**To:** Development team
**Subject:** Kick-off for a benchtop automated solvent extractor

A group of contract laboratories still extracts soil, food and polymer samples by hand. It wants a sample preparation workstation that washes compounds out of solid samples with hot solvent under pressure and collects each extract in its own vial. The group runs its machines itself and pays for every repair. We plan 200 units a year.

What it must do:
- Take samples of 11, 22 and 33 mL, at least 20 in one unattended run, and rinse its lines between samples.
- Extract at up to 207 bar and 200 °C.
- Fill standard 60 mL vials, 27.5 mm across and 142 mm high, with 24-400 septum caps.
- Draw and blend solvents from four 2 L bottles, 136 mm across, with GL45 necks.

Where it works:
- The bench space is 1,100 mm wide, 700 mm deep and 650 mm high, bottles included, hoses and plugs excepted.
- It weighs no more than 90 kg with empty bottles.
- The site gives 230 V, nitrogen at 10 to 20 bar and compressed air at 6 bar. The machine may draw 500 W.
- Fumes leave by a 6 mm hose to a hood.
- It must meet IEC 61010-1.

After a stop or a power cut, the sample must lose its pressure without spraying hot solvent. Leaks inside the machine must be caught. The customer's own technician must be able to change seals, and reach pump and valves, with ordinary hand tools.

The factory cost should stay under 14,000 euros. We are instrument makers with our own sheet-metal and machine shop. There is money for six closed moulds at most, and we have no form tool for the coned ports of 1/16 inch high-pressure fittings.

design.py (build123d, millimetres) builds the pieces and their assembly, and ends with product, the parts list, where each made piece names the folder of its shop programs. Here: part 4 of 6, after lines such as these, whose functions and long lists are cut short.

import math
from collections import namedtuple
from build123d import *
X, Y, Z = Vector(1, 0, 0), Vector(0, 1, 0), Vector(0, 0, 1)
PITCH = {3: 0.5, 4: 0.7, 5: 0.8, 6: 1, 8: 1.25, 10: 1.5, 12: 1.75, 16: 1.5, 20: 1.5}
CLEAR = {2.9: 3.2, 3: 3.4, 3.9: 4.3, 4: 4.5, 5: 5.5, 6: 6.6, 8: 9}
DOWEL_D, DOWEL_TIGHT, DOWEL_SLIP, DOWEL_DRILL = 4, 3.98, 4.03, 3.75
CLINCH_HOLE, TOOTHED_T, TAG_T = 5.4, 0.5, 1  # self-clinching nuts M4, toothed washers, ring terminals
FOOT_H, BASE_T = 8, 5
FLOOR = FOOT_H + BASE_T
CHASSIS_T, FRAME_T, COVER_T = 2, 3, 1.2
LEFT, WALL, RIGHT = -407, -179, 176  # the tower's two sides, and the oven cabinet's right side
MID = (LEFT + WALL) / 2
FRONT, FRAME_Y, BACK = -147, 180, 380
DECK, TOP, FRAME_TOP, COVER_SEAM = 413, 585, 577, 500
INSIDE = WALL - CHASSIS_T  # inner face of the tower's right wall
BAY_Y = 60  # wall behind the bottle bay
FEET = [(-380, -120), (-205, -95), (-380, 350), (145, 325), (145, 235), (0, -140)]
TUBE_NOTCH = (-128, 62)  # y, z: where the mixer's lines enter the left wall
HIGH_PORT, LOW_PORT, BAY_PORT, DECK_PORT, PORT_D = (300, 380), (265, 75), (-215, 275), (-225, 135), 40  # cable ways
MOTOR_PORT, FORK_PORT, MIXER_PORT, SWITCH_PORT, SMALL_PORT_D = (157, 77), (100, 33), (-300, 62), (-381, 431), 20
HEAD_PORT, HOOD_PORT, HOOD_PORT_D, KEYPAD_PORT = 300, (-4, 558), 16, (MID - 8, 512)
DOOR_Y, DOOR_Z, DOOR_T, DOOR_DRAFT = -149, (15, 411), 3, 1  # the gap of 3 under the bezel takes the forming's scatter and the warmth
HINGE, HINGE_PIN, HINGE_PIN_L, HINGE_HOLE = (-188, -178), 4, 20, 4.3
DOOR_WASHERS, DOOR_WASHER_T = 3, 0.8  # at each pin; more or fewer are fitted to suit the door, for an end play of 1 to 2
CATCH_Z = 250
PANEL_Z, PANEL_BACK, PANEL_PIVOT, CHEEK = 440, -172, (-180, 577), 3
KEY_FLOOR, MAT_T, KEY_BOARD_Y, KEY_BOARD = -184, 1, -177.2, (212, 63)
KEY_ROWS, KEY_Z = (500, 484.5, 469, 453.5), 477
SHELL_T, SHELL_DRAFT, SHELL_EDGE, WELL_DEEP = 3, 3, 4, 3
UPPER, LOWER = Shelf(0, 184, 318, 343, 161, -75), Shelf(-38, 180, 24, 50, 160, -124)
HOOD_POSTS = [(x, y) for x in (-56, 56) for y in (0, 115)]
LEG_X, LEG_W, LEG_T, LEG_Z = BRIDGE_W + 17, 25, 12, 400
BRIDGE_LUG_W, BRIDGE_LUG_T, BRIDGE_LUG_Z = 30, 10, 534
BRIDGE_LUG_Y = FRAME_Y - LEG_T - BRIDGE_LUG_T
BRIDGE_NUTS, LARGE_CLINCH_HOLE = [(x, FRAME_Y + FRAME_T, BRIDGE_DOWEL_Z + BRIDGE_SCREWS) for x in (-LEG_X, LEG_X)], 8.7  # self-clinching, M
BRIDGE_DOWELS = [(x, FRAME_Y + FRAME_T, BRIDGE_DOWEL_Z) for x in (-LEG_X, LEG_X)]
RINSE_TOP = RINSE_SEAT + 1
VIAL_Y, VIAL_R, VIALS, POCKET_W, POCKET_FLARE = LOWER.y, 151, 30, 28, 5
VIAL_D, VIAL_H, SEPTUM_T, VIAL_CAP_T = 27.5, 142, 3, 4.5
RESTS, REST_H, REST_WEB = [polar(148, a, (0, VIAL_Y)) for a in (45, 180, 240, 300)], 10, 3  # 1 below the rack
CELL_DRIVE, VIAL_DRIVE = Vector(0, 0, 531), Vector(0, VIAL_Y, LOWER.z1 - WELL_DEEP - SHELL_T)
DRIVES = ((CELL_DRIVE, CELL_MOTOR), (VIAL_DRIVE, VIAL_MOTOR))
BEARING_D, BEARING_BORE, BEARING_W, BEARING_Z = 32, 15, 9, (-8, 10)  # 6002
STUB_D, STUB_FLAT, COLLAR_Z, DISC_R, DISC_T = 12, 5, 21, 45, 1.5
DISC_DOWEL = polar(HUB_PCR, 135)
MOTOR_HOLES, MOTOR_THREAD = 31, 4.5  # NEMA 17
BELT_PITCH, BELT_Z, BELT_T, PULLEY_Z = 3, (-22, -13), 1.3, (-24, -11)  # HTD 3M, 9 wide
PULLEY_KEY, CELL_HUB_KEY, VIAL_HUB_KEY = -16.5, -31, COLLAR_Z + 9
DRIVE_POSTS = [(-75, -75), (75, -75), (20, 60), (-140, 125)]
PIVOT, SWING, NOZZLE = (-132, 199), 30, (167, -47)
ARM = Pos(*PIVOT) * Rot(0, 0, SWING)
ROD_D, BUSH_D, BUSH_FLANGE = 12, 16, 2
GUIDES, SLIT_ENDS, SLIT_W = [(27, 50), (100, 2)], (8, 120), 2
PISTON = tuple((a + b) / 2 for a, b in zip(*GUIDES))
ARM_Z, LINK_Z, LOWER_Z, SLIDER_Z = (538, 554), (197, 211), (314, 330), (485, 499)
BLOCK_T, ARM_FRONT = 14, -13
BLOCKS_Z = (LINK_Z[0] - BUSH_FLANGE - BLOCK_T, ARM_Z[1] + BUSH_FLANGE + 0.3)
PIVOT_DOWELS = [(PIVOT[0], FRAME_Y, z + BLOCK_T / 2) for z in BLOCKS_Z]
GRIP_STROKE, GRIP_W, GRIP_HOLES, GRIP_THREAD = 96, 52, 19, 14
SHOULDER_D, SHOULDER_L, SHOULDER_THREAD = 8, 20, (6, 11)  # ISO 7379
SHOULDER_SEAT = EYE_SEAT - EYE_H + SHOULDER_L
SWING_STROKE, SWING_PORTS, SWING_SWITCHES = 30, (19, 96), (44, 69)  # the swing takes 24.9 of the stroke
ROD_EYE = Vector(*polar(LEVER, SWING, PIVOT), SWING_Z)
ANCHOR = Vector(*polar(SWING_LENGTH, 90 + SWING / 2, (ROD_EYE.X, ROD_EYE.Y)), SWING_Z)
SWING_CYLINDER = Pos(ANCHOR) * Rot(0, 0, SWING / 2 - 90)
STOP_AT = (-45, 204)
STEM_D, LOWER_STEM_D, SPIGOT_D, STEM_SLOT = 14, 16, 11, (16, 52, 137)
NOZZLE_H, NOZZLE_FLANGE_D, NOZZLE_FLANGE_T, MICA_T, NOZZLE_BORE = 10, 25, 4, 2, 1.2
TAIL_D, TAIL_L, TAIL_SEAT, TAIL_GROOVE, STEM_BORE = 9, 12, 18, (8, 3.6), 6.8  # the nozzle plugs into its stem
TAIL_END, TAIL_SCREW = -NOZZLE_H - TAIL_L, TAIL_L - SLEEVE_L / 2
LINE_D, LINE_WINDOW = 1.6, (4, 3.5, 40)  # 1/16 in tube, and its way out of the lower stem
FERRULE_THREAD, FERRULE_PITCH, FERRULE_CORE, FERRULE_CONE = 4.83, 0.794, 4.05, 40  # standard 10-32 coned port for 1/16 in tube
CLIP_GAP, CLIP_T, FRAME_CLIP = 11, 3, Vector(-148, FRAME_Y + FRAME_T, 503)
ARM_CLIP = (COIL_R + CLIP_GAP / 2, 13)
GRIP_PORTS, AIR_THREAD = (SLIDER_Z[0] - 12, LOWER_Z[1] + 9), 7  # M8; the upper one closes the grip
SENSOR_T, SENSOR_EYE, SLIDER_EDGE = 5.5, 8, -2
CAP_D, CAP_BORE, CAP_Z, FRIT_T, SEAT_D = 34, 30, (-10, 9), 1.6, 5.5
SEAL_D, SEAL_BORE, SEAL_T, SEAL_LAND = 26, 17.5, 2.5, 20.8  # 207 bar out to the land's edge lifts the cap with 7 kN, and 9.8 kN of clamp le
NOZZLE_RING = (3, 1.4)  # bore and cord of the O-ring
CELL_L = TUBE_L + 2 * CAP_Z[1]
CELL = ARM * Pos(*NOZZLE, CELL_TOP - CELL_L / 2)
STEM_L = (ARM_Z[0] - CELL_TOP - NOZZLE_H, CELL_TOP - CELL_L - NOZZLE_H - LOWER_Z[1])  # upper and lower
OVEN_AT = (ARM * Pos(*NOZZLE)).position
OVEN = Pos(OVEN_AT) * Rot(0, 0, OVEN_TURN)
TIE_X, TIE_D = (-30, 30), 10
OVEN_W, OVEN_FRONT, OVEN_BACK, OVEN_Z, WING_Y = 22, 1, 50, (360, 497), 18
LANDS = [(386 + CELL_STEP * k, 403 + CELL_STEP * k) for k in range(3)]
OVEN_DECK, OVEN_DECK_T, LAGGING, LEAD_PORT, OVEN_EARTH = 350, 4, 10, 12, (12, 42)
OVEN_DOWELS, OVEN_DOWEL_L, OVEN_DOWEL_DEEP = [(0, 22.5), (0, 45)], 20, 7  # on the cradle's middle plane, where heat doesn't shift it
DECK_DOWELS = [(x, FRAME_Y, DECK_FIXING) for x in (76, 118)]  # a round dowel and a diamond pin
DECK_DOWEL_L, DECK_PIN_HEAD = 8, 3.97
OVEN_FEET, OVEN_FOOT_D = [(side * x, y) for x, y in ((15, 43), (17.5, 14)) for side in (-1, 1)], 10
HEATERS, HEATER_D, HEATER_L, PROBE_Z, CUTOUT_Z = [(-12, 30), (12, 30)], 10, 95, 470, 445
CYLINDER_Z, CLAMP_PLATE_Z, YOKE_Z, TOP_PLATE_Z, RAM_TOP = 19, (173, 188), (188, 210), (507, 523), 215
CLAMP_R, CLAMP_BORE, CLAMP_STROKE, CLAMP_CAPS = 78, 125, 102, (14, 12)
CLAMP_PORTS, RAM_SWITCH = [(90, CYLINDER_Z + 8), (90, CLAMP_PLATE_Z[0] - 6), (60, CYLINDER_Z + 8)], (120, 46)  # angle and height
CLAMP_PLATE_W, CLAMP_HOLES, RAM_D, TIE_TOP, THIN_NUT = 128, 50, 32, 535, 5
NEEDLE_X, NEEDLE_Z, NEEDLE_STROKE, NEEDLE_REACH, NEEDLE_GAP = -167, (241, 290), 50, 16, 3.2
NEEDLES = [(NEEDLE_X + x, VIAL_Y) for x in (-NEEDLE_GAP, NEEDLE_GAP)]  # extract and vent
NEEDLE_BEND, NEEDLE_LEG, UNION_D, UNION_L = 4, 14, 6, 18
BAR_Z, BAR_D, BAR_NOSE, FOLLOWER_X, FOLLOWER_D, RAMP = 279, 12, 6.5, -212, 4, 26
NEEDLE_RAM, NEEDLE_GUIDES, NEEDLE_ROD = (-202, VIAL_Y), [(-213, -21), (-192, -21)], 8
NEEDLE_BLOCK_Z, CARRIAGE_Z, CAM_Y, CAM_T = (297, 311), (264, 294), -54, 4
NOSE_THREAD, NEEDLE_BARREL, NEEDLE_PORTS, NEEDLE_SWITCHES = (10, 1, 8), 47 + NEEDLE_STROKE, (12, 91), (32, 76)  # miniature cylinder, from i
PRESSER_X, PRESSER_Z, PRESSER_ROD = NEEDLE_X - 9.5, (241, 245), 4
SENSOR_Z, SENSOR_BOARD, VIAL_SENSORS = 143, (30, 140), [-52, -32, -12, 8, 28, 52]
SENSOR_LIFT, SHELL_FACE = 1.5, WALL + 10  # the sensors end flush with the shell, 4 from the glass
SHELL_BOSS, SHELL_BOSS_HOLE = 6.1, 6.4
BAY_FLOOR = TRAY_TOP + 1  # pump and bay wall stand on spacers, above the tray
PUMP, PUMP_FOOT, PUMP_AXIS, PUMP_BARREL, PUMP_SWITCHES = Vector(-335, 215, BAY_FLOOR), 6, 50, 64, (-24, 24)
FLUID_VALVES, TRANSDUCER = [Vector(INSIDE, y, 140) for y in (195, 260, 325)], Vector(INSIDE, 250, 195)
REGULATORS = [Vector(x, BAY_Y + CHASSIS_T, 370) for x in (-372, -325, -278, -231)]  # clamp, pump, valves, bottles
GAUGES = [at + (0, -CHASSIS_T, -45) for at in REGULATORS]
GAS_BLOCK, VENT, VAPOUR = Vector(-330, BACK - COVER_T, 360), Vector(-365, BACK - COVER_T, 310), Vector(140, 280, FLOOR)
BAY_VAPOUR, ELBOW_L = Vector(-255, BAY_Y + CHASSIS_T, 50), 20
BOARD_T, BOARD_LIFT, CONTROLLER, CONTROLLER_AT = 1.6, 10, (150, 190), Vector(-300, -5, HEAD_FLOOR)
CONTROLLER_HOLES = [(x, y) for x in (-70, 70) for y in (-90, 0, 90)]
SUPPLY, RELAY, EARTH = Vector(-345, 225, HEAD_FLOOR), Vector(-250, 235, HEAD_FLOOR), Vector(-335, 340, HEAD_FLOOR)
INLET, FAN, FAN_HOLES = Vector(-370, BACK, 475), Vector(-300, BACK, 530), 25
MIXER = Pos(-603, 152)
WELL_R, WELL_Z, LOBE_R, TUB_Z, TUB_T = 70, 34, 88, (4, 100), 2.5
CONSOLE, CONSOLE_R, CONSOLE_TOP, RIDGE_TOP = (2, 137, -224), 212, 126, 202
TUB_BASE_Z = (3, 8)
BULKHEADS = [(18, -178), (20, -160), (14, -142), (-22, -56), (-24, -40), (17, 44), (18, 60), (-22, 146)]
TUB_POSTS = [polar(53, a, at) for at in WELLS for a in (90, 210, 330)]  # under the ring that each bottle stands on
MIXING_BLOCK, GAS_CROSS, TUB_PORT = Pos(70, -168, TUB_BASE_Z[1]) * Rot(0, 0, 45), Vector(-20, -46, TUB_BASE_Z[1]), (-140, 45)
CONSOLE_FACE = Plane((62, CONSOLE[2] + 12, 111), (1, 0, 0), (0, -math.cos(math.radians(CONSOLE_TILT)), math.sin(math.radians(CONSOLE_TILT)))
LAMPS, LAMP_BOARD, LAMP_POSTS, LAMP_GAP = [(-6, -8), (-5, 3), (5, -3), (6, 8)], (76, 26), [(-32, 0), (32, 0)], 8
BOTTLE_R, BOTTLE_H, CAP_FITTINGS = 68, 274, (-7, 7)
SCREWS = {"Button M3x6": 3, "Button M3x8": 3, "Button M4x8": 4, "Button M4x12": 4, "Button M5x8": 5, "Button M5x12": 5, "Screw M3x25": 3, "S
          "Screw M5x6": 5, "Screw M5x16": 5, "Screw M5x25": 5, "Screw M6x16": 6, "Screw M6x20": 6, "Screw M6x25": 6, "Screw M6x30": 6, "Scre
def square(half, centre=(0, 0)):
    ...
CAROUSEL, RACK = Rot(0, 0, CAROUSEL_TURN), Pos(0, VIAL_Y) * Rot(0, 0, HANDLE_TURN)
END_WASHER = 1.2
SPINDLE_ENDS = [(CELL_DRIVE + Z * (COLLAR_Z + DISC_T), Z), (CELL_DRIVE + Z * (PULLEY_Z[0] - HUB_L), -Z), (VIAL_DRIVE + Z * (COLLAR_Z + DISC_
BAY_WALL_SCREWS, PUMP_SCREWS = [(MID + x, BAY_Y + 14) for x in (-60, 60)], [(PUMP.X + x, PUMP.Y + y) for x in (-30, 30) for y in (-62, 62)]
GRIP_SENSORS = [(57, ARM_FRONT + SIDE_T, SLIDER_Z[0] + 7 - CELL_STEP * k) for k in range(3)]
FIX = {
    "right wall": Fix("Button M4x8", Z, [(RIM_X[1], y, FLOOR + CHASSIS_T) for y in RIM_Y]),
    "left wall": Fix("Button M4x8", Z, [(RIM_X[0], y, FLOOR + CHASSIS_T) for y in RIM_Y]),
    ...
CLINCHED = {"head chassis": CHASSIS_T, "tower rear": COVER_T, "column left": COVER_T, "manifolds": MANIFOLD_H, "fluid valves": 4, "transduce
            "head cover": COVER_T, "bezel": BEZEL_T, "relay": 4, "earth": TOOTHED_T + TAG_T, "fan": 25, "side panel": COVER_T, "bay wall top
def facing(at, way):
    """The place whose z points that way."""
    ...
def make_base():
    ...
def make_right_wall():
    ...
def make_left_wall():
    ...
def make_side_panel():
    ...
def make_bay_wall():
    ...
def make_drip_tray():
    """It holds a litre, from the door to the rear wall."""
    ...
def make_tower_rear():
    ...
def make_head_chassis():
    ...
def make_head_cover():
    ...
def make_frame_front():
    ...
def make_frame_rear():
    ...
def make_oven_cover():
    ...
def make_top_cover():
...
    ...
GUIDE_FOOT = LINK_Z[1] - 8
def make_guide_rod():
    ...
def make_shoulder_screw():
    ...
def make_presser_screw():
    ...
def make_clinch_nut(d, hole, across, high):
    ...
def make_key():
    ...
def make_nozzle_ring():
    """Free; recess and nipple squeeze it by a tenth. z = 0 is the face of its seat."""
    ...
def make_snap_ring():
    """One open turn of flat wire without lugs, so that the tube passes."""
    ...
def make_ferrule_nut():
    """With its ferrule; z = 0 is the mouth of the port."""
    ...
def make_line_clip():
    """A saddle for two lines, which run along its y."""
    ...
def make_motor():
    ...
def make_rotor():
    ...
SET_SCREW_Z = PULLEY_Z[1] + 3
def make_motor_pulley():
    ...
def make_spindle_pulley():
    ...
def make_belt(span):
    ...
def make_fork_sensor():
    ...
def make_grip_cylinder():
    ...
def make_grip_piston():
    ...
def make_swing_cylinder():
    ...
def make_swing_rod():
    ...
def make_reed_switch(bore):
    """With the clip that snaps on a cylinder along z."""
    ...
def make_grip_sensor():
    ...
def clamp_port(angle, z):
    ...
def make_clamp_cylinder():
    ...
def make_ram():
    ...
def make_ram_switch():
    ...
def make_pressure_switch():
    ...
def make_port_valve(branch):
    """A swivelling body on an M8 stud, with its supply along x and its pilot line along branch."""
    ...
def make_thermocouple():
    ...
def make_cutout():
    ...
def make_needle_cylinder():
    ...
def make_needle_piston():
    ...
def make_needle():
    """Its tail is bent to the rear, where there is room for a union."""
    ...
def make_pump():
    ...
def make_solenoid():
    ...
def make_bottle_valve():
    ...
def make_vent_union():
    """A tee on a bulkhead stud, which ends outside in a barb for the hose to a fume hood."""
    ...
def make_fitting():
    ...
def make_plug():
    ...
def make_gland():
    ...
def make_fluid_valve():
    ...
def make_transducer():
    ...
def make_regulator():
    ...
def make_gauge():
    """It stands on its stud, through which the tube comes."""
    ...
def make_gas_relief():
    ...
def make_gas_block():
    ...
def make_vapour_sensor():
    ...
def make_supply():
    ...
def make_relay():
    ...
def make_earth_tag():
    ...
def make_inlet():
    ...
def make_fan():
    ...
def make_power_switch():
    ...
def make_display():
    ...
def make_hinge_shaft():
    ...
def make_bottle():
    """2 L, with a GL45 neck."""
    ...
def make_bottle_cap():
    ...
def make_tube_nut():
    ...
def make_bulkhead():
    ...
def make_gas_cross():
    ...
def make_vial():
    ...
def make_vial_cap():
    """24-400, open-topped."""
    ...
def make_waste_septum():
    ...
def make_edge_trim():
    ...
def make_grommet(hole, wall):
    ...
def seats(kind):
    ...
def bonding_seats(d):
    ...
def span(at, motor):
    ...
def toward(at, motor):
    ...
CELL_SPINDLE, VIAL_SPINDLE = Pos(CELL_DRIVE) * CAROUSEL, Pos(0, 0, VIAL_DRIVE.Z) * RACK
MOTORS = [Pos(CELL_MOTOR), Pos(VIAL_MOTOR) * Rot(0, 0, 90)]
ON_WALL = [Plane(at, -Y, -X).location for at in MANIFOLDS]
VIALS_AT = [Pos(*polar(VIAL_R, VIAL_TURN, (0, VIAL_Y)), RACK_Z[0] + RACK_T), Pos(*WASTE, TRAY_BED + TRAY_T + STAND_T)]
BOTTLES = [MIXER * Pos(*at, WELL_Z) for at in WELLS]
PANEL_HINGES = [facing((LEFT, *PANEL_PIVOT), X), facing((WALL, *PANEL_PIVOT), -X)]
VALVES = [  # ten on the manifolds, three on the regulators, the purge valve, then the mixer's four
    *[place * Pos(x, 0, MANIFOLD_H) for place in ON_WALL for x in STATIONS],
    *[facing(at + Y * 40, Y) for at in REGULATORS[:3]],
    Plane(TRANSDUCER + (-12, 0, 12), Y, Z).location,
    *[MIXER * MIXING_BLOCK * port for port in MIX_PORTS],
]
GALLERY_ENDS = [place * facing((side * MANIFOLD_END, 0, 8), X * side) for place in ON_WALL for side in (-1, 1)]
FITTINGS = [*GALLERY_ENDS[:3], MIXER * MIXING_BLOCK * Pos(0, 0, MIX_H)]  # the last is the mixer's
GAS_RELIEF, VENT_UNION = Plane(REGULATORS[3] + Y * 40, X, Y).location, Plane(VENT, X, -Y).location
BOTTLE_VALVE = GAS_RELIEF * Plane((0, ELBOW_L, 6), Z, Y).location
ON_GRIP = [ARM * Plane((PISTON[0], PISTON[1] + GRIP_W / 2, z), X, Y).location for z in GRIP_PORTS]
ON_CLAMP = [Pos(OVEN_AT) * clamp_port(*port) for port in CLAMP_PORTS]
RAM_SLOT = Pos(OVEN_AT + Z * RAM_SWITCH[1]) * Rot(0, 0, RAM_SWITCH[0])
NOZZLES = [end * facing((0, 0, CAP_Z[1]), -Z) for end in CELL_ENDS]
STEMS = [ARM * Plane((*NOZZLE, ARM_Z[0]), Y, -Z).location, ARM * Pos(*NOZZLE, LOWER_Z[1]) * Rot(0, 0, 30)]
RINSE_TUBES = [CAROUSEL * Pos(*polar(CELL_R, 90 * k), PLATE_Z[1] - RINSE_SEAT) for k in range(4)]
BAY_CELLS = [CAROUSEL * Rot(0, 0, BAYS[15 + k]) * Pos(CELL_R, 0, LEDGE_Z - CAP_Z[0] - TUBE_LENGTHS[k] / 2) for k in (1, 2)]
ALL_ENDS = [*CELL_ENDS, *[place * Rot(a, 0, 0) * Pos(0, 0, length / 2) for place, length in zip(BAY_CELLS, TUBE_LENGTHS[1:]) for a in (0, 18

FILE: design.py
RING_SEATS = [*[end * Pos(0, 0, CAP_Z[1]) for end in ALL_ENDS], *[tube * facing((0, 0, z), way) for z, way in ((RINSE_TOP, Z), (RINSE_TOP - CELL_L, -Z)) for tube in RINSE_TUBES]]
LINE_CLIPS = [Plane(FRAME_CLIP, Z, Y).location, ARM * Plane((*ARM_CLIP, ARM_Z[0]), X, -Z).location, ARM * Pos(*ARM_CLIP, LOWER_Z[1])]
UNION_Y = VIAL_Y + NEEDLE_LEG - 7
GROMMETS = [facing((INSIDE, *HIGH_PORT), X), facing((INSIDE, *LOW_PORT), X), facing((BAY_PORT[0], BAY_Y, BAY_PORT[1]), Y), Pos(*DECK_PORT, DECK), facing((KEYPAD_PORT[0], FRONT, KEYPAD_PORT[1]), Y)]
SMALL_GROMMETS = [facing((LEFT, *TUBE_NOTCH), X), facing((INSIDE, *MOTOR_PORT), X), facing((INSIDE, *FORK_PORT), X), facing((SWITCH_PORT[0], FRONT, SWITCH_PORT[1]), Y)]
GLAND = Vector(MIXER_PORT[0], BAY_Y, MIXER_PORT[1])
CLINCH_NUTS = [(name, Vector(p) - FIX[name].way * (grip + CHASSIS_T)) for name, grip in CLINCHED.items() for p in FIX[name].points]
EARTH_STUDS = [Pos(EARTH), OVEN * Pos(*OVEN_EARTH, OVEN_Z[1]) * Rot(0, 0, -90)]
SHELF_LIFT = VIAL_DRIVE.Z - FLOOR

if __name__ == "__main__":
    screw = {kind: make_screw(kind) for kind in SCREWS}
    each = lambda piece, places: [place * piece for place in places]
    assembly = Compound(children=[
        make_base(),  # Base-1
        *each(make_foot(24, FOOT_H), [Pos(x, y, FOOT_H) for x, y in FEET]),  # Foot
        make_right_wall(),  # Right wall-1
        make_left_wall(),  # Left wall-1
        make_side_panel(),  # Side panel-1
        make_drip_tray(),  # Drip tray-1
        *each(make_spacer(4, BAY_FLOOR - FLOOR, 6), [Pos(x, y, FLOOR) for x, y in BAY_WALL_SCREWS]),  # Wall spacer
        *each(make_spacer(5, BAY_FLOOR - FLOOR, 6), [Pos(x, y, FLOOR) for x, y in PUMP_SCREWS]),  # Pump spacer
        make_bay_wall(),  # Bay wall-1
        make_tower_rear(),  # Tower rear-1
        make_head_chassis(),  # Head chassis-1
        make_head_cover(),  # Head cover-1
        make_edge_trim(),  # Edge trim-1
        *each(make_clinch_nut(4, CLINCH_HOLE, 7.9, 2), [facing(at, -FIX[name].way) for name, at in CLINCH_NUTS]),  # Clinch nut
        *each(make_clinch_nut(6, LARGE_CLINCH_HOLE, 11, 4), [facing(at, Y) for at in BRIDGE_NUTS]),  # Large clinch nut
        make_frame_front(),  # Frame front-1
        make_frame_rear(),  # Frame rear-1
        make_oven_cover(),  # Oven cover-1
        make_top_cover(),  # Top cover-1
        make_column_cover(),  # Column cover-1
        make_upper_shelf(),  # Upper shelf-1
        make_lower_shelf(),  # Lower shelf-1
        make_shelf_bracket(),  # Shelf bracket-1
        make_hood(),  # Hood-1
        *each(make_spacer(4, FRAME_TOP - SHELL_T - CELL_DRIVE.Z, 6), [Pos(x, y, CELL_DRIVE.Z) for x, y in HOOD_POSTS]),  # Hood spacer
        *each(make_grommet(PORT_D, CHASSIS_T), GROMMETS),  # Grommet
        *each(make_grommet(SMALL_PORT_D, CHASSIS_T), SMALL_GROMMETS),  # Small grommet
        facing((HOOD_PORT[0], FRAME_Y, HOOD_PORT[1]), Y) * make_grommet(HOOD_PORT_D, FRAME_T),  # Hood grommet-1
        facing(GLAND, -Y) * make_gland(),  # Gland-1
        make_door(),  # Door-1
        make_window(),  # Window-1
        make_catch_block(),  # Catch block-1
        facing((LEFT + DOOR_T + 7, FRONT, CATCH_Z), -Y) * make_round(10, 0, 4),  # Magnet-1
        *each(make_pin(HINGE_PIN, HINGE_PIN_L), [Pos(*HINGE, FOOT_H), Pos(*HINGE, DECK + 8 - HINGE_PIN_L)]),  # Hinge pin
        *each(make_round(9, 4.3, DOOR_WASHER_T), [Pos(*HINGE, z + k * DOOR_WASHER_T) for z in (FLOOR, DOOR_Z[1]) for k in range(DOOR_WASHERS)]),  # Door washer
        make_bezel(),  # Bezel-1
        make_power_switch(),  # Power switch-1
        make_keypad_housing(),  # Keypad housing-1
        make_key_mat(),  # Key mat-1
        make_lens(),  # Lens-1
        make_display(),  # Display-1
        Plane((MID, KEY_BOARD_Y + BOARD_T, KEY_Z), X, -Y).location * make_keypad_board(),  # Keypad board-1
        *each(make_hinge_shaft(), PANEL_HINGES),  # Hinge shaft
        *each(make_round(8, 4, 14, CHEEK + 0.5), PANEL_HINGES),  # Hinge sleeve
        make_bridge(),  # Bridge-1
        *each(make_bridge_lug(), [Pos(x, BRIDGE_LUG_Y + BRIDGE_LUG_T / 2) * Rot(0, 0, a) for x, a in ((-LEG_X, 180), (LEG_X, 0))]),  # Bridge lug
        *each(make_bridge_leg(), [Pos(x, 0) for x in (-LEG_X, LEG_X)]),  # Bridge leg
        *each(make_pin(DOWEL_D, 24), [facing(at, -Y) for at in BRIDGE_DOWELS]),  # Bridge dowel
        make_drive_plate(),  # Drive plate-1
        *each(make_spacer(4, SHELF_LIFT - FRAME_T, 6), [Pos(x, y, FLOOR) for x, y in DRIVE_POSTS]),  # Drive spacer
        *each(make_spacer(4, SHELF_LIFT, 6), [Pos(x, y, FLOOR) for x, y in RESTS]),  # Shelf spacer
        *each(make_rack_rest(), [Pos(x, y, LOWER.z1 - WELL_DEEP) for x, y in RESTS]),  # Rack rest
        *each(make_bearing_housing(), [Pos(at) for at, _ in DRIVES]),  # Bearing housing
        *each(make_bearing_spacer(), [Pos(at) for at, _ in DRIVES]),  # Bearing spacer
        *each(make_inner_spacer(), [Pos(at) for at, _ in DRIVES]),  # Inner spacer
        *each(make_round(BEARING_D, 20.6, BEARING_W), [Pos(at + Z * z) for at, _ in DRIVES for z in BEARING_Z]),  # Outer ring
        *each(make_round(20.4, BEARING_BORE, BEARING_W), [Pos(at + Z * z) for at, _ in DRIVES for z in BEARING_Z]),  # Inner ring
        CELL_SPINDLE * make_cell_spindle(),  # Cell spindle-1
        VIAL_SPINDLE * make_vial_spindle(),  # Vial spindle-1
        *each(make_key(), [place * Pos(0, 0, z) for place, keys in ((CELL_SPINDLE, (PULLEY_KEY, CELL_HUB_KEY)), (VIAL_SPINDLE, (PULLEY_KEY, VIAL_HUB_KEY))) for z in keys]),  # Key
        *each(make_spindle_pulley(), [CELL_SPINDLE, VIAL_SPINDLE]),  # Spindle pulley
        *each(make_hub(), [CELL_SPINDLE * Pos(0, 0, PULLEY_Z[0]) * Rot(180, 0, 0), VIAL_SPINDLE * Pos(0, 0, COLLAR_Z + DISC_T)]),  # Hub
        CELL_SPINDLE * make_cell_disc(),  # Cell disc-1
        VIAL_SPINDLE * make_vial_disc(),  # Vial disc-1
        VIAL_SPINDLE * Pos(*DISC_DOWEL, COLLAR_Z - 1) * make_pin(DOWEL_D, 10),  # Disc dowel-1
        *each(make_round(16, 5.1, END_WASHER), [facing(*end) for end in SPINDLE_ENDS]),  # End washer
        *each(make_fork_post(), [Pos(at) for at, _ in DRIVES]),  # Fork post
        *each(make_fork_sensor(), [Pos(at) for at, _ in DRIVES]),  # Fork sensor
        *each(make_motor(), MOTORS),  # Motor
        *each(make_rotor(), MOTORS),  # Rotor
        *each(make_motor_pulley(), MOTORS),  # Motor pulley
        *each(make_pin(3, 5, -5), [place * facing((7, 0, SET_SCREW_Z), X) for place in MOTORS]),  # Pulley set screw
        toward(*DRIVES[0]) * make_belt(span(*DRIVES[0])),  # Cell belt-1
        toward(*DRIVES[1]) * make_belt(span(*DRIVES[1])),  # Vial belt-1
        CAROUSEL * make_cell_plate(),  # Cell plate-1
        *each(make_round(10, 5.3, 1), [CAROUSEL * Pos(p) for p in FIX["cell plate"].points]),  # Plate washer
        CAROUSEL * make_drum(),  # Drum-1
        *each(make_rinse_tube(), RINSE_TUBES),  # Rinse tube
        RACK * make_rack(),  # Rack-1
        RACK * make_rack_ring(),  # Rack ring-1
        RACK * make_rack_lid(),  # Rack lid-1
        RACK * make_handle(),  # Handle-1
        *each(make_vial(), VIALS_AT),  # Vial
        *each(make_vial_cap(), [place * Pos(0, 0, VIAL_H) for place in VIALS_AT]),  # Vial cap
        VIALS_AT[0] * make_round(23.8, 0, SEPTUM_T, VIAL_H),  # Septum-1
        VIALS_AT[1] * make_waste_septum(),  # Waste septum-1
        *each(make_pivot_block(), [Pos(*PIVOT, z) for z in BLOCKS_Z]),  # Pivot block
        *each(make_pin(DOWEL_D, 10), [facing(at, Y) for at in PIVOT_DOWELS]),  # Pivot dowel
        Pos(*PIVOT) * make_pin(ROD_D, round(BLOCKS_Z[1] + BLOCK_T - BLOCKS_Z[0]), BLOCKS_Z[0]),  # Pivot post-1
        *each(make_pin(5, 8, -8), [facing((PIVOT[0], PIVOT[1] + ROD_D / 2 + 8, z + BLOCK_T / 2), Y) for z in BLOCKS_Z]),  # Post set screw
        facing((STOP_AT[0], FRAME_Y, STOP_AT[1]), -Y) * make_nut(8, 5, 2.5),  # Stop nut-1
        ARM * make_upper_arm(),  # Upper arm-1
        ARM * make_bottom_link(),  # Bottom link-1
        ARM * make_side_plate(),  # Side plate-1
        ARM * make_slider(),  # Slider-1
        ARM * make_lower_arm(),  # Lower arm-1
        *each(make_guide_rod(), [ARM * Pos(*at) for at in GUIDES]),  # Guide rod
        *each(make_bush(), [ARM * Pos(0, 0, ARM_Z[1]), ARM * facing((0, 0, LINK_Z[0]), -Z), *[ARM * Pos(*at, z[1]) for z in (SLIDER_Z, LOWER_Z) for at in GUIDES]]),  # Bush
        ARM * Pos(*PISTON) * make_grip_cylinder(),  # Grip cylinder-1
        ARM * Pos(*PISTON) * make_grip_piston(),  # Grip piston-1
        *each(make_grip_sensor(), [ARM * Pos(at) for at in GRIP_SENSORS]),  # Grip sensor
        STEMS[0] * make_upper_stem(),  # Upper stem-1
        STEMS[1] * make_lower_stem(),  # Lower stem-1
        NOZZLES[0] * make_upper_nozzle(),  # Upper nozzle-1
        NOZZLES[1] * make_lower_nozzle(),  # Lower nozzle-1
        NOZZLES[0] * make_round(NOZZLE_FLANGE_D, STEM_D + 0.1, MICA_T, -NOZZLE_FLANGE_T - MICA_T),  # Mica washer-1
        *each(make_port_sleeve(), NOZZLES),  # Port sleeve
        *each(make_ferrule_nut(), [place * facing((0, 0, TAIL_END), -Z) for place in NOZZLES]),  # Ferrule nut
        *each(make_pin(3, 4, -4), [place * facing((-TAIL_GROOVE[0] / 2 - 4, 0, length - TAIL_SCREW), -X) for place, length in zip(STEMS, STEM_L)]),  # Nozzle set screw
        *each(make_line_clip(), LINE_CLIPS),  # Line clip
        make_anchor_block(),  # Anchor block-1
        SWING_CYLINDER * make_swing_cylinder(),  # Swing cylinder-1
        SWING_CYLINDER * make_swing_rod(),  # Swing rod-1
        *each(make_reed_switch(22), [SWING_CYLINDER * Plane((x, 0, 0), Z, X).location for x in SWING_SWITCHES]),  # Swing switch
        *each(make_shoulder_screw(), [Pos(at.X, at.Y, SHOULDER_SEAT) for at in (ANCHOR, ROD_EYE)]),  # Shoulder screw
        CELL * make_cell_tube(),  # Cell tube-1
        BAY_CELLS[0] * make_medium_cell_tube(),  # Medium cell tube-1
        BAY_CELLS[1] * make_long_cell_tube(),  # Long cell tube-1
        *each(make_cell_cap(), ALL_ENDS),  # Cell cap
        *each(make_cell_insert(), ALL_ENDS),  # Cell insert
        *each(make_round(SEAL_D, SEAL_BORE, SEAL_T), ALL_ENDS),  # Cell seal
        *each(make_round(19.1, 0, FRIT_T, SEAL_T), ALL_ENDS),  # Frit
        *each(make_snap_ring(), ALL_ENDS),  # Snap ring
        *each(make_nozzle_ring(), RING_SEATS),  # Nozzle ring
        make_oven_deck(),  # Oven deck-1
        facing(DECK_DOWELS[0], Y) * make_pin(DOWEL_D, DECK_DOWEL_L),  # Deck dowel-1
        Plane(DECK_DOWELS[1], Z, Y).location * make_deck_diamond_pin(),  # Deck diamond pin-1
        OVEN * Pos(*OVEN_DOWELS[0], OVEN_DECK - OVEN_DECK_T) * make_pin(DOWEL_D, OVEN_DOWEL_L),  # Oven dowel-1
        OVEN * Pos(*OVEN_DOWELS[1], OVEN_DECK - OVEN_DECK_T) * make_diamond_pin(),  # Diamond pin-1
        OVEN * make_oven_pad(),  # Oven pad-1
        *each(make_round(OVEN_FOOT_D, CLEAR[5], OVEN_Z[0] - OVEN_DECK), [OVEN * Pos(*at, OVEN_DECK) for at in OVEN_FEET]),  # Oven spacer
        OVEN * make_oven_block(),  # Oven block-1
        OVEN * make_oven_lagging(),  # Oven lagging-1
        OVEN * make_oven_shield(),  # Oven shield-1
        *each(make_pin(HEATER_D, HEATER_L), [OVEN * Pos(*at, OVEN_Z[0]) for at in HEATERS]),  # Heater
        OVEN * facing((0, OVEN_BACK, PROBE_Z), -Y) * make_thermocouple(),  # Thermocouple-1
        OVEN * Plane((0, OVEN_BACK, CUTOUT_Z), X, Y).location * make_cutout(),  # Cut-out-1
        Pos(OVEN_AT) * make_clamp_cylinder(),  # Clamp cylinder-1
        Pos(OVEN_AT) * make_ram(),  # Ram-1
        RAM_SLOT * make_ram_switch(),  # Ram switch-1
        ON_CLAMP[2] * make_pressure_switch(),  # Pressure switch-1
        *each(make_port_valve(Y), [ON_GRIP[0], ON_CLAMP[0]]),  # Holding valve
        *each(make_port_valve(-Y), [ON_GRIP[1], ON_CLAMP[1]]),  # Pilot tee
        Pos(OVEN_AT) * make_clamp_plate(),  # Clamp plate-1
        OVEN * make_yoke(),  # Yoke-1
        *each(make_tie_rod(), [OVEN * Pos(x, 0) for x in TIE_X]),  # Tie rod
        *each(make_tie_sleeve(), [OVEN * Pos(x, 0) for x in TIE_X]),  # Tie sleeve
        *each(make_clamp_spring(), [OVEN * Pos(x, 0, LANDS[1][1]) for x in TIE_X]),  # Clamp spring
        *each(make_nut(16, TIE_D, THIN_NUT), [OVEN * Pos(x, 0, TOP_PLATE_Z[0] - THIN_NUT) for x in TIE_X]),  # Thin nut
        OVEN * make_top_plate(),  # Top plate-1
        *each(make_nut(16, TIE_D, 8.4), [OVEN * Pos(x, 0, TOP_PLATE_Z[1]) for x in TIE_X]),  # Tie nut
        make_needle_block(),  # Needle block-1
        *each(make_pin(NEEDLE_ROD, 120, -120), [Pos(*at, NEEDLE_BLOCK_Z[1]) for at in NEEDLE_GUIDES]),  # Needle guide
        make_needle_carriage(),  # Needle carriage-1
        NEEDLE_BAR * make_needle_bar(),  # Needle bar-1
        facing((FOLLOWER_X, CAM_Y - CAM_T, BAR_Z), Y) * make_pin(FOLLOWER_D, 24),  # Follower pin-1
        *each(make_needle(), [Pos(x, y) for x, y in NEEDLES]),  # Needle
        *each(make_round(UNION_D, LINE_D - 0.02, UNION_L), [facing((x, UNION_Y, NEEDLE_Z[1]), Y) for x, _ in NEEDLES]),  # Needle union
        *each(make_pin(3, 4, -4), [facing((x, y - LINE_D / 2 - 4, BAR_Z), -Y) for x, y in NEEDLES]),  # Needle set screw
        make_presser_foot(),  # Presser foot-1
        Pos(PRESSER_X, VIAL_Y, PRESSER_Z[1]) * make_presser_screw(),  # Presser screw-1
        Pos(PRESSER_X, VIAL_Y, PRESSER_Z[1]) * make_presser_spring(),  # Presser spring-1
        make_cam_plate(),  # Cam plate-1
        Pos(*NEEDLE_RAM) * make_needle_cylinder(),  # Needle cylinder-1
        Pos(*NEEDLE_RAM) * make_needle_piston(),  # Needle piston-1
        *each(make_reed_switch(19), [Pos(*NEEDLE_RAM, NEEDLE_BLOCK_Z[1] + z) for z in NEEDLE_SWITCHES]),  # Needle switch
        make_needle_cover(),  # Needle cover-1
        make_sensor_shell(),  # Sensor shell-1
        Plane((WALL + SENSOR_LIFT, VIAL_Y, SENSOR_Z), Y, X).location * make_sensor_board(),  # Sensor board-1
        *each(make_round(9, SHELL_BOSS_HOLE, SENSOR_LIFT), [facing((WALL, y, z), X) for _, y, z in FIX["sensor board"].points]),  # Board spacer
        make_waste_stand(),  # Waste stand-1
        Pos(PUMP) * make_pump(),  # Pump-1
        *each(make_reed_switch(PUMP_BARREL), [Plane(PUMP + (0, y, PUMP_AXIS), X, -Y).location for y in PUMP_SWITCHES]),  # Pump switch
        *each(make_air_manifold(), ON_WALL),  # Air manifold
        *each(make_solenoid(), VALVES[:-5]),  # Solenoid valve
        VALVES[-5] * make_solenoid(),  # Purge valve-1
        *each(make_solenoid(), VALVES[-4:]),  # Solvent valve
        *each(make_fitting(), FITTINGS[:-1]),  # Fitting
        FITTINGS[-1] * make_fitting(),  # Solvent fitting-1
        VENT_UNION * make_vent_union(),  # Vent union-1
        facing(VENT + Y * COVER_T, Y) * make_nut(13, 8, 4),  # Vent nut-1
        GALLERY_ENDS[3] * make_plug(),  # Plug-1
        Plane(FLUID_VALVES[0], -Y, -X).location * make_fluid_valve(),  # Relief valve-1
        *each(make_fluid_valve(), [Plane(at, -Y, -X).location for at in FLUID_VALVES[1:]]),  # Fluid valve
        Plane(TRANSDUCER, -Y, -X).location * make_transducer(),  # Transducer-1
        *each(make_regulator(), [facing(at, Y) for at in REGULATORS[:3]]),  # Regulator
        facing(REGULATORS[3], Y) * make_regulator(),  # Bottle regulator-1
        GAS_RELIEF * make_gas_relief(),  # Bottle relief-1
        BOTTLE_VALVE * make_bottle_valve(),  # Bottle valve-1

        *each(make_gauge(), [facing(at, -Y) for at in GAUGES[:3]]),  # Gauge
        facing(GAUGES[3], -Y) * make_gauge(),  # Bottle gauge-1
        *each(make_nut(13, 8, 4), [facing(at + Y * CHASSIS_T, Y) for at in GAUGES]),  # Gauge nut
        *each(make_nut(26, 20, 5), [*[facing(at - Y * CHASSIS_T, -Y) for at in REGULATORS], facing(GLAND + Y * CHASSIS_T, Y)]),  # Panel nut
        Pos(GAS_BLOCK) * make_gas_block(),  # Gas block-1
        *each(make_vapour_sensor(), [Pos(VAPOUR), Plane(BAY_VAPOUR, Z, Y).location]),  # Vapour sensor
        *each(make_spacer(3, BOARD_LIFT, 5), [Pos(CONTROLLER_AT + at) for at in CONTROLLER_HOLES]),  # Controller spacer
        Pos(CONTROLLER_AT + Z * BOARD_LIFT) * make_controller_board(),  # Controller board-1
        Pos(SUPPLY) * make_supply(),  # Supply-1
        Pos(RELAY) * make_relay(),  # Relay-1
        *each(make_round(8, 4.3, TOOTHED_T), [*EARTH_STUDS, *bonding_seats(4)]),  # Toothed washer
        *each(make_round(10, 5.3, TOOTHED_T), bonding_seats(5)),  # Large toothed washer
        *each(make_earth_tag(), [stud * Pos(0, 0, TOOTHED_T) for stud in EARTH_STUDS]),  # Earth tag
        Pos(INLET) * make_inlet(),  # Inlet-1
        Plane(FAN - Y * CHASSIS_T, X, -Y).location * make_fan(),  # Fan-1
        MIXER * make_tub(),  # Tub-1
        MIXER * make_tub_base(),  # Tub base-1
        *each(make_foot(12, TUB_BASE_Z[0]), [MIXER * Pos(x, y, TUB_BASE_Z[0]) for x in (-130, 130) for y in (-150, 150)]),  # Tub foot
        *each(make_tub_spacer(), [MIXER * facing((*at, WELL_Z - TUB_T), -Z) for at in TUB_POSTS]),  # Tub spacer
        MIXER * MIXING_BLOCK * make_mixing_block(),  # Mixing block-1
        MIXER * Pos(GAS_CROSS) * make_gas_cross(),  # Gas cross-1
        *each(make_bulkhead(), [MIXER * Pos(*at, RIDGE_TOP) for at in BULKHEADS]),  # Bulkhead
        *each(make_lamp_spacer(), [MIXER * CONSOLE_FACE.location * facing((*at, -TUB_T), -Z) for at in LAMP_POSTS]),  # Lamp spacer
        MIXER * CONSOLE_FACE.location * Pos(0, 0, -TUB_T - LAMP_GAP - BOARD_T) * make_lamp_board(),  # Lamp board-1
        *each(make_bottle(), BOTTLES),  # Bottle
        *each(make_bottle_cap(), [place * Pos(0, 0, BOTTLE_H) for place in BOTTLES]),  # Bottle cap
        *each(make_tube_nut(), [place * Pos(x, 0, BOTTLE_H + 4) for place in BOTTLES for x in CAP_FITTINGS]),  # Tube nut
        *each(screw["Button M3x6"], seats("Button M3x6")),  # Button M3x6
        *each(screw["Button M3x8"], seats("Button M3x8")),  # Button M3x8
        *each(screw["Button M4x8"], seats("Button M4x8")),  # Button M4x8
        *each(screw["Button M4x12"], seats("Button M4x12")),  # Button M4x12
        *each(screw["Button M5x8"], seats("Button M5x8")),  # Button M5x8
        *each(screw["Button M5x12"], seats("Button M5x12")),  # Button M5x12
        *each(screw["Screw M3x25"], seats("Screw M3x25")),  # Screw M3x25
        *each(screw["Screw M4x20"], seats("Screw M4x20")),  # Screw M4x20
        *each(screw["Screw M4x25"], seats("Screw M4x25")),  # Screw M4x25
        *each(screw["Screw M4x30"], seats("Screw M4x30")),  # Screw M4x30
        *each(screw["Screw M5x6"], seats("Screw M5x6")),  # Screw M5x6
        *each(screw["Screw M5x16"], seats("Screw M5x16")),  # Screw M5x16
        *each(screw["Screw M5x25"], seats("Screw M5x25")),  # Screw M5x25
        *each(screw["Screw M6x16"], seats("Screw M6x16")),  # Screw M6x16
        *each(screw["Screw M6x20"], seats("Screw M6x20")),  # Screw M6x20
        *each(screw["Screw M6x25"], seats("Screw M6x25")),  # Screw M6x25
        *each(screw["Screw M6x30"], seats("Screw M6x30")),  # Screw M6x30
        *each(screw["Screw M8x25"], seats("Screw M8x25")),  # Screw M8x25
        *each(screw["Tapping 2.9x6.5"], seats("Tapping 2.9x6.5")),  # Tapping 2.9x6.5
        *each(screw["Tapping 2.9x9.5"], seats("Tapping 2.9x9.5")),  # Tapping 2.9x9.5
        *each(screw["Tapping 2.9x13"], seats("Tapping 2.9x13")),  # Tapping 2.9x13
        *each(screw["Tapping 3.9x16"], seats("Tapping 3.9x16")),  # Tapping 3.9x16
    ])

    GREY, BLACK = "#c3c6c1 paint", "#1f2124 plastic"
    STEEL, SHEET, ALUMINIUM, STAINLESS = "mild steel S235", "steel DC01", "aluminium 6061-T6", "stainless steel 316"
    MADE = [
        (STEEL, "dark grey paint", ["Base"]),
        (STEEL, GREY, ["Bridge leg"]),
        (SHEET, GREY, ["Right wall", "Left wall", "Side panel", "Bay wall", "Tower rear", "Head cover", "Frame front", "Frame rear", "Oven cover", "Top cover", "Column cover"]),
        (SHEET, "zinc steel", ["Head chassis", "Bridge", "Drive plate"]),
        (STEEL, "zinc steel", ["Shelf bracket", "Bridge lug", "Oven deck", "Clamp plate", "Tie sleeve"]),
        ("steel C45", "blackened steel", ["Yoke", "Top plate", "Cam plate"]),
        ("alloy steel 42CrMo4", "blackened steel", ["Tie rod"]),
        ("ABS", GREY, ["Hood", "Door"]),
        ("PP", "#c3c6c1 plastic", ["Upper shelf", "Lower shelf"]),  # solvent drips on these; they are coloured through
        ("PP", "#cbcdbd plastic", ["Tub"]),
        ("PP", "white plastic", ["Drip tray", "Waste stand", "Tub spacer", "Lamp spacer"]),
        ("ABS", BLACK, ["Rack lid"]),
        ("PBT-GF30", BLACK, ["Drum"]),
        ("PP-GF30", BLACK, ["Rack"]),
        ("acetal (POM)", BLACK, ["Rack rest"]),
        ("PC-ABS V0", GREY, ["Bezel", "Keypad housing"]),
        ("PA12", GREY, ["Needle cover", "Catch block"]),
        ("PA12", BLACK, ["Sensor shell", "Fork post"]),
        ("silicone", "#d3d6d6 rubber", ["Key mat"]),
        ("acrylic", "clear", ["Window"]),
        ("acrylic", "#34305e plastic", ["Lens"]),
        ("aluminium 5052-H32", "#3a6fb0 paint", ["Handle"]),
        ("aluminium 5052-H32", "#1f2124 paint", ["Rack ring"]),
        ("aluminium 5052-H32", "aluminium", ["Side plate", "Tub base", "Presser foot"]),
        (ALUMINIUM, "#2a262b paint", ["Cell plate"]),
        (ALUMINIUM, "aluminium", ["Bearing housing", "Bearing spacer", "Inner spacer", "Hub", "Upper arm", "Bottom link", "Slider", "Lower arm", "Pivot block", "Anchor block", "Oven block", "Needle block", "Air manifold"]),
        ("stainless steel 303", "stainless steel", ["Cell spindle", "Vial spindle", "Upper stem", "Lower stem", "Needle bar", "Cell insert"]),
        ("stainless steel 304", "stainless steel", ["Cell disc", "Vial disc", "Oven shield", "Clamp spring", "Presser spring"]),
        (STAINLESS, "stainless steel", ["Rinse tube", "Upper nozzle", "Lower nozzle", "Port sleeve", "Cell tube", "Medium cell tube", "Long cell tube", "Cell cap", "Mixing block"]),
        ("PTFE", "white plastic", ["Oven pad", "Oven lagging"]),
        ("brass C360", "brass", ["Needle carriage"]),
        ("FR4", "green plastic", ["Controller board", "Keypad board", "Sensor board", "Lamp board"]),
    ]

    def thread(male, d, start, end, pitch=None):
        return {"male": male, "d": d, "pitch": pitch or PITCH[d], "from": list(start), "to": list(end)}

    def axial(male, d, z0, z1, at=(0, 0), pitch=None):
        return thread(male, d, (*at, z0), (*at, z1), pitch)

    def unit(name, material, finish, grams, *threads, **more):
        return {"bought": name, "material": material, "finish": finish, "grams": grams, **({"threads": list(threads)} if threads else {}), **more}

    def spacer(d, length, stud):
        return unit(f"hexagon spacer M{d} x {length:g}", "brass", "nickel", round(length * d * d / 70, 1), axial(False, d, length, length - spacer_thread(length)), *[axial(True, d, 0, -stud)] * bool(stud))

    STANDARD = {"Button": "ISO7380 ", "Screw": "ISO4762 ", "Tapping": "TAPPING "}
    STEPPER, GRIP_AIR, SWING_AIR = "stepper motor NEMA 17, 0.42 N m, 24 V 1.2 A", "compact air cylinder, bore 40, stroke 100", f"pivoting air cylinder with flow controls, bore 20, stroke {SWING_STROKE}"
    CLAMP_AIR, NEEDLE_AIR = f"double-acting pancake air cylinder, bore {CLAMP_BORE}, stroke {CLAMP_STROKE}", f"miniature air cylinder with flow controls, bore 16, stroke {NEEDLE_STROKE}, M10 x 1 nose"
    TORQUE_HINGE, A2 = "knurled torque hinge insert 0.5 N m", {"material": "stainless steel A2", "finish": "stainless steel"}
    HIGH_PRESSURE, STUD = "air-operated high-pressure valve 1/16 in, 25 MPa", "M5 stud with captive sealing ring"
    REGULATOR_THREADS = axial(True, 20, 0, -11), axial(False, 5, 40, 33)
    pieces = {
        **{name: {"folder": name.lower().replace(" ", "_"), "material": material, "finish": finish} for material, finish, names in MADE for name in names},
        **{kind: {"bought": STANDARD[kind.split()[0]] + kind.split()[1]} | ({"finish": "zinc steel"} if kind.startswith("Button") else {}) for kind in SCREWS},
        "Screw M5x25": {"bought": "ISO4762 M5x25", **A2},  # they hold the oven, and pass little heat
        "Bridge dowel": {"bought": "ISO2338 4x24"}, "Pivot dowel": {"bought": "ISO2338 4x10"}, "Disc dowel": {"bought": "ISO2338 4x10"}, "Deck dowel": {"bought": f"ISO2338 4x{DECK_DOWEL_L}"},
        "Deck diamond pin": unit(f"diamond locating pin 4 m6 x {DECK_DOWEL_L}, head {DECK_PIN_HEAD}", "stainless steel", "stainless steel", 0.6),
        "Oven dowel": {"bought": f"ISO2338 4x{OVEN_DOWEL_L}", **A2}, "Diamond pin": unit(f"diamond locating pin 4 m6 x {OVEN_DOWEL_L}, with collar", "stainless steel", "stainless steel", 3),
        "Gauge nut": {"bought": "ISO4035 M8"}, "Nozzle set screw": {"bought": "ISO4026 M3x4", **A2},
        "Foot": {"bought": f"FOOT 24x{FOOT_H}"}, "Tub foot": {"bought": "FOOT 12x3"}, "Magnet": {"bought": "MAGNET 10x4"},
        "Clinch nut": {"bought": "CLINCH M4"}, "Large clinch nut": {"bought": "CLINCH M6"}, "Follower pin": {"bought": "ISO2338 4x24"}, "Door washer": {"bought": "NYLON M4"}, "Plate washer": {"bought": "ISO7089 M5"},
        "Outer ring": {"bought": "BEARING 6002"}, "Inner ring": {"bought": "BEARING 6002"},
        "Pulley set screw": {"bought": "ISO4026 M3x5"}, "Post set screw": {"bought": "ISO4026 M5x8"}, "Needle set screw": {"bought": "ISO4026 M3x4", **A2},
        "Stop nut": {"bought": "ISO4035 M5"}, "Vent nut": {"bought": "ISO4035 M8"}, "Thin nut": {"bought": "ISO4035 M10"}, "Tie nut": {"bought": "ISO4032 M10"},
        "Nozzle ring": unit("PTFE O-ring {} x {}".format(*NOZZLE_RING), "PTFE", "white plastic", 0.05),
        "Cell seal": unit(f"PEEK sealing ring {SEAL_D} x {SEAL_BORE} x {SEAL_T}", "PEEK", "#b8a888 plastic", 0.9),
        "Mica washer": unit("mica washer 25 x 14 x 2", "mica", "#a89f8c plastic", 1.5), "Oven spacer": unit("steatite spacer 10 x 5.5 x 10", "ceramic", "white plastic", 1.5),
        "Ferrule nut": unit("nut 10-32 with 40 degree ferrule for 1/16 in tube, 40 MPa", STAINLESS, "stainless steel", 1.7, axial(True, FERRULE_THREAD, 1, -5, pitch=FERRULE_PITCH)),
        "Line clip": unit("twin saddle clip for 1/16 in tube", "PA6", "white plastic", 0.3),
        "Needle union": unit("crimp union for 1/16 in tube, 6 x 18", STAINLESS, "stainless steel", 3),
        "Hood spacer": spacer(4, FRAME_TOP - SHELL_T - CELL_DRIVE.Z, 6), "Drive spacer": spacer(4, SHELF_LIFT - FRAME_T, 6), "Shelf spacer": spacer(4, SHELF_LIFT, 6),
        "Controller spacer": spacer(3, BOARD_LIFT, 5), "Wall spacer": spacer(4, BAY_FLOOR - FLOOR, 6), "Pump spacer": spacer(5, BAY_FLOOR - FLOOR, 6),
        "Board spacer": unit(f"nylon spacer 9 x {SHELL_BOSS_HOLE} x {SENSOR_LIFT}", "PA6", "white plastic", 0.1),
        "Grommet": unit("rubber grommet 40", "rubber", "black rubber", 3), "Small grommet": unit("rubber grommet 20", "rubber", "black rubber", 1),
        "Hood grommet": unit("rubber grommet 16", "rubber", "black rubber", 1),
        "Edge trim": unit("adhesive rubber edge trim for 1.2 mm sheet", "rubber EPDM", "black rubber", 3),
        "Gland": unit("cable gland M20 x 1.5 with a three-hole insert", "PA6", "#c3c6c1 plastic", 9, axial(True, 20, 0, -10)),
        "Hinge pin": unit(f"grooved pin ISO 8740, {HINGE_PIN} x {HINGE_PIN_L}", "stainless steel", "stainless steel", 2),
        "End washer": unit("serrated lock washer NFE 25-511 L, M5", "steel", "zinc steel", 1.5),
        "Key": unit("parallel key DIN 6885 A 4 x 4 x 10", "steel", "steel", 1.2),
        "Snap ring": unit("internal flat-wire retaining ring 30 x 1.2, one turn, without lugs, stainless", "stainless spring steel 301", "stainless steel", 1.5, flexible=True),
        "Frit": unit("sintered stainless frit 19.1 x 1.6, 10 micron", "sintered stainless steel", "stainless steel", 2.5),
        "Bush": unit("flanged sintered bronze bush 12 x 16 x 16", "sintered bronze", "bronze", 10),
        "Guide rod": unit("precision shaft 12 h6 x 351, one end tapped M6", "hardened shaft steel", "chrome", 310, axial(False, 6, GUIDE_FOOT, GUIDE_FOOT + 14)),
        "Pivot post": unit("precision shaft 12 h6 x 389", "hardened shaft steel", "chrome", 345),
        "Needle guide": unit("precision shaft 8 h6 x 120", "hardened shaft steel", "chrome", 47),
        "Shoulder screw": unit(f"shoulder screw ISO 7379, {SHOULDER_D} x {SHOULDER_L}, M6, with locking patch", "steel", "blackened steel", 15, axial(True, SHOULDER_THREAD[0], 0, SHOULDER_THREAD[1])),
        "Presser screw": unit("shoulder screw 4 x 40, M3, with locking patch", "stainless steel", "stainless steel", 5, axial(True, 3, 0, -4)),
        "Panel nut": unit("panel nut M20 x 1.5", "brass", "nickel", 11, axial(False, 20, 0, 5)),
        "Motor": unit(STEPPER, "steel", "black paint", 210, *[axial(False, 3, 0, MOTOR_THREAD, at) for at in square(MOTOR_HOLES / 2)]),
        "Rotor": unit(STEPPER, "steel", "steel", 70),
        "Motor pulley": unit("timing pulley HTD 3M, 15 teeth, bore 5", "aluminium", "aluminium", 7, thread(False, 3, (7, 0, SET_SCREW_Z), (2.5, 0, SET_SCREW_Z))),
        "Spindle pulley": unit("timing pulley HTD 3M, 90 teeth, bore 12 with keyway", "aluminium", "aluminium", 130),
        "Cell belt": unit("timing belt HTD 339-3M-9", "rubber CR", "black rubber", 7), "Vial belt": unit("timing belt HTD 600-3M-9", "rubber CR", "black rubber", 13),
        "Fork sensor": unit("slotted optical sensor 5 V", "PC", "black plastic", 3),
        "Grip cylinder": unit(GRIP_AIR, "aluminium", "aluminium", 700, *[axial(False, 6, z, z + way * GRIP_THREAD, at) for at in square(GRIP_HOLES) for z, way in ((LOWER_Z[1], 1), (SLIDER_Z[0], -1))],
                              *[thread(False, 8, (0, GRIP_W / 2, z), (0, GRIP_W / 2 - AIR_THREAD, z)) for z in GRIP_PORTS]),
        "Grip piston": unit(GRIP_AIR, "steel", "chrome", 230, axial(True, 10, ARM_Z[0], ARM_Z[1] - 1)),
        "Grip sensor": unit("flat inductive proximity sensor 24 V, 1.5 mm on steel", "PBT-GF30", "black plastic", 8, thread(False, 3, (0, 0, 0), (0, SENSOR_T, 0))),
        "Swing cylinder": unit(SWING_AIR, "stainless steel", "stainless steel", 130), "Swing rod": unit(SWING_AIR, "steel", "chrome", 55),
        "Swing switch": unit("reed switch with snap-on clip 22", "PA6", "black plastic", 6), "Needle switch": unit("reed switch with snap-on clip 19", "PA6", "black plastic", 6),
        "Pump switch": unit(f"reed switch with snap-on clip {PUMP_BARREL}", "PA6", "black plastic", 8),
        "Clamp cylinder": unit(CLAMP_AIR, "aluminium", "aluminium", 3900, *[axial(False, 8, CLAMP_PLATE_Z[0], CLAMP_PLATE_Z[0] - 14, at) for at in square(CLAMP_HOLES)],
                               *[thread(False, 8, *[(clamp_port(*port) * Pos(0, 0, z)).position for z in (0, -AIR_THREAD)]) for port in CLAMP_PORTS]),
        "Ram": unit(CLAMP_AIR, "steel", "chrome", 1700),
        "Ram switch": unit("slide-in reed switch for a 5 mm cylinder slot", "PA6", "black plastic", 3),
        "Pressure switch": unit("pressure switch 24 V, closes at 8 bar, M8 stud with sealing ring", "brass", "nickel", 25, axial(True, 8, 0, -6)),
        "Holding valve": unit("swivel pilot-operated check valve with throttle, M8 stud with sealing ring, for 4 mm tube", "brass", "nickel", 25, axial(True, 8, 0, -6)),
        "Pilot tee": unit("swivel push-in tee with throttle, M8 stud with sealing ring, for 4 mm tube", "brass", "nickel", 20, axial(True, 8, 0, -6)),
        "Needle cylinder": unit(NEEDLE_AIR, "stainless steel", "stainless steel", 70, axial(True, NOSE_THREAD[0], NEEDLE_BLOCK_Z[1], NEEDLE_BLOCK_Z[1] - NOSE_THREAD[2], pitch=NOSE_THREAD[1])),
        "Needle piston": unit(NEEDLE_AIR, "steel", "chrome", 25, axial(True, 5, CARRIAGE_Z[1], CARRIAGE_Z[1] - 7)),
        "Needle": unit("side-port septum needle 1.6 x 49, bent at a right angle", STAINLESS, "stainless steel", 0.7),
        "Heater": unit("cartridge heater 10 x 95, 230 V 200 W", "stainless steel", "stainless steel", 40),
        "Thermocouple": unit("screw-in type K thermocouple M4, 3 x 30", "stainless steel", "stainless steel", 3, axial(True, 4, 0, 6)),
        "Cut-out": unit("thermal cut-out 240 C, 250 V 10 A, M4 stud", "ceramic", "white plastic", 9, axial(True, 4, 0, -6)),
        "Pump": unit("air-driven solvent pump, two heads, 21 MPa, with a magnet in its air piston", "stainless steel", "stainless steel", 2600),
        "Solenoid valve": unit(f"three-way solenoid valve 24 V 0.7 W, {STUD}", "brass", "nickel", 45, axial(True, 5, 0, -6)),
        "Bottle valve": unit(f"three-way solenoid valve 24 V 0.7 W, normally closed, with piped exhaust, FFKM seals, {STUD}", STAINLESS, "stainless steel", 48, axial(True, 5, 0, -6)),
        "Purge valve": unit(f"two-way solenoid valve 24 V 0.7 W, normally closed, 22 bar, inlet on top, {STUD}", STAINLESS, "stainless steel", 45, axial(True, 5, 0, -6)),
        "Solvent valve": unit(f"two-way solenoid valve 24 V 0.7 W, PTFE wetted, {STUD} of PTFE", STAINLESS, "stainless steel", 45, axial(True, 5, 0, -6)),
        "Fitting": unit("push-in fitting M8 with sealing ring, for 4 mm tube", "brass", "nickel", 8, axial(True, 8, 0, -8)),
        "Vent union": unit("bulkhead tee M8 for two 4 mm tubes, with a barb for 6 mm hose", STAINLESS, "stainless steel", 22, axial(True, 8, 0, -8)),
        "Solvent fitting": unit("ferrule fitting M8 with PTFE ring, for 1/8 in tube", STAINLESS, "stainless steel", 9, axial(True, 8, 0, -8)),
        "Plug": unit("blanking plug M8 with PTFE ring", STAINLESS, "stainless steel", 6, axial(True, 8, 0, -8)),
        "Fluid valve": unit(f"{HIGH_PRESSURE}, normally closed", STAINLESS, "stainless steel", 260),
        "Relief valve": unit(f"{HIGH_PRESSURE}, normally open; lifts at 22 MPa when shut", STAINLESS, "stainless steel", 260),
        "Transducer": unit("pressure transducer 25 MPa on a cross with check valve", STAINLESS, "stainless steel", 220, thread(False, 5, (0, 12, 12), (0, 5, 12))),
        "Regulator": unit("miniature gas regulator 0 to 9 bar, relieving, with locking knob, panel mounting", "aluminium", "black paint", 130, *REGULATOR_THREADS),
        "Bottle regulator": unit("miniature gas regulator 0 to 1 bar, relieving, with locking knob, panel mounting", "aluminium", "black paint", 130, *REGULATOR_THREADS),
        "Bottle relief": unit(f"relief valve 1 bar on an elbow with an M5 port, {STUD}", "brass", "nickel", 22, axial(True, 5, 0, -6), thread(False, 5, (0, ELBOW_L, 6), (0, ELBOW_L - 7, 6))),
        "Gauge": unit("pressure gauge 40, 0 to 10 bar, M8 bulkhead stud for 4 mm tube", "brass", "nickel", 55, axial(True, 8, 0, -12)),
        "Bottle gauge": unit("pressure gauge 40, 0 to 1.6 bar, M8 bulkhead stud for 4 mm tube", "brass", "nickel", 55, axial(True, 8, 0, -12)),
        "Gas block": unit("gas inlet block with toggle valve and 22 bar relief", "brass", "nickel", 330, *[thread(False, 4, (x, 0, 0), (x, -10, 0)) for x in (-36, 36)]),
        "Vapour sensor": unit("solvent vapour sensor 5 V", "stainless steel", "stainless steel", 15),
        "Supply": unit("enclosed power supply 230 V to 24 V, 100 W", "aluminium", "aluminium", 340, *[axial(False, 3, 0, 5, (x, 0)) for x in (-16.5, 16.5)]),
        "Relay": unit("solid-state relay 230 V 10 A", "PBT-GF30 V0", "black plastic", 90),
        "Earth tag": unit("ring terminal M4 for the earth wire", "brass", "tin", 1), "Toothed washer": unit("toothed lock washer DIN 6798 A 4.3", "steel", "zinc steel", 0.1),
        "Large toothed washer": unit("toothed lock washer DIN 6798 A 5.3", "steel", "zinc steel", 0.2),
        "Inlet": unit("IEC C14 mains inlet with filter and 3.15 A fuses", "PA6-GF30 V0", "black plastic", 70),
        "Fan": unit("fan 60 x 25, 24 V 2 W", "PBT-GF30", "black plastic", 60),
        "Power switch": unit("two-pole snap-in push mains switch 250 V 6 A", "PA6 V0", "#d3d6d2 plastic", 14),
        "Display": unit("graphic LCD module 240 x 64, 5 V, backlit", "glass", "#34305e plastic", 110),
        "Hinge shaft": unit(TORQUE_HINGE, "steel", "nickel", 3), "Hinge sleeve": unit(TORQUE_HINGE, "steel", "nickel", 4),
        "Vial": unit("glass vial 60 mL, 24-400", "glass", "clear", 32, axial(True, 24, VIAL_H, VIAL_H - 10, pitch=3.2)),
        "Vial cap": unit("open-top cap 24-400", "PP", "#1f4f9c plastic", 1.5, axial(False, 24, -10, 0, pitch=3.2)),
        "Septum": unit("septum 24 x 3, silicone faced with PTFE", "silicone", "white rubber", 1.5),
        "Waste septum": unit("three-hole septum 24 x 3, silicone faced with PTFE", "silicone", "white rubber", 1.5),
        "Bottle": unit("plastic-coated glass solvent bottle 2 L, GL45", "glass", "clear", 900, axial(True, 45, BOTTLE_H, BOTTLE_H - 22, pitch=4)),
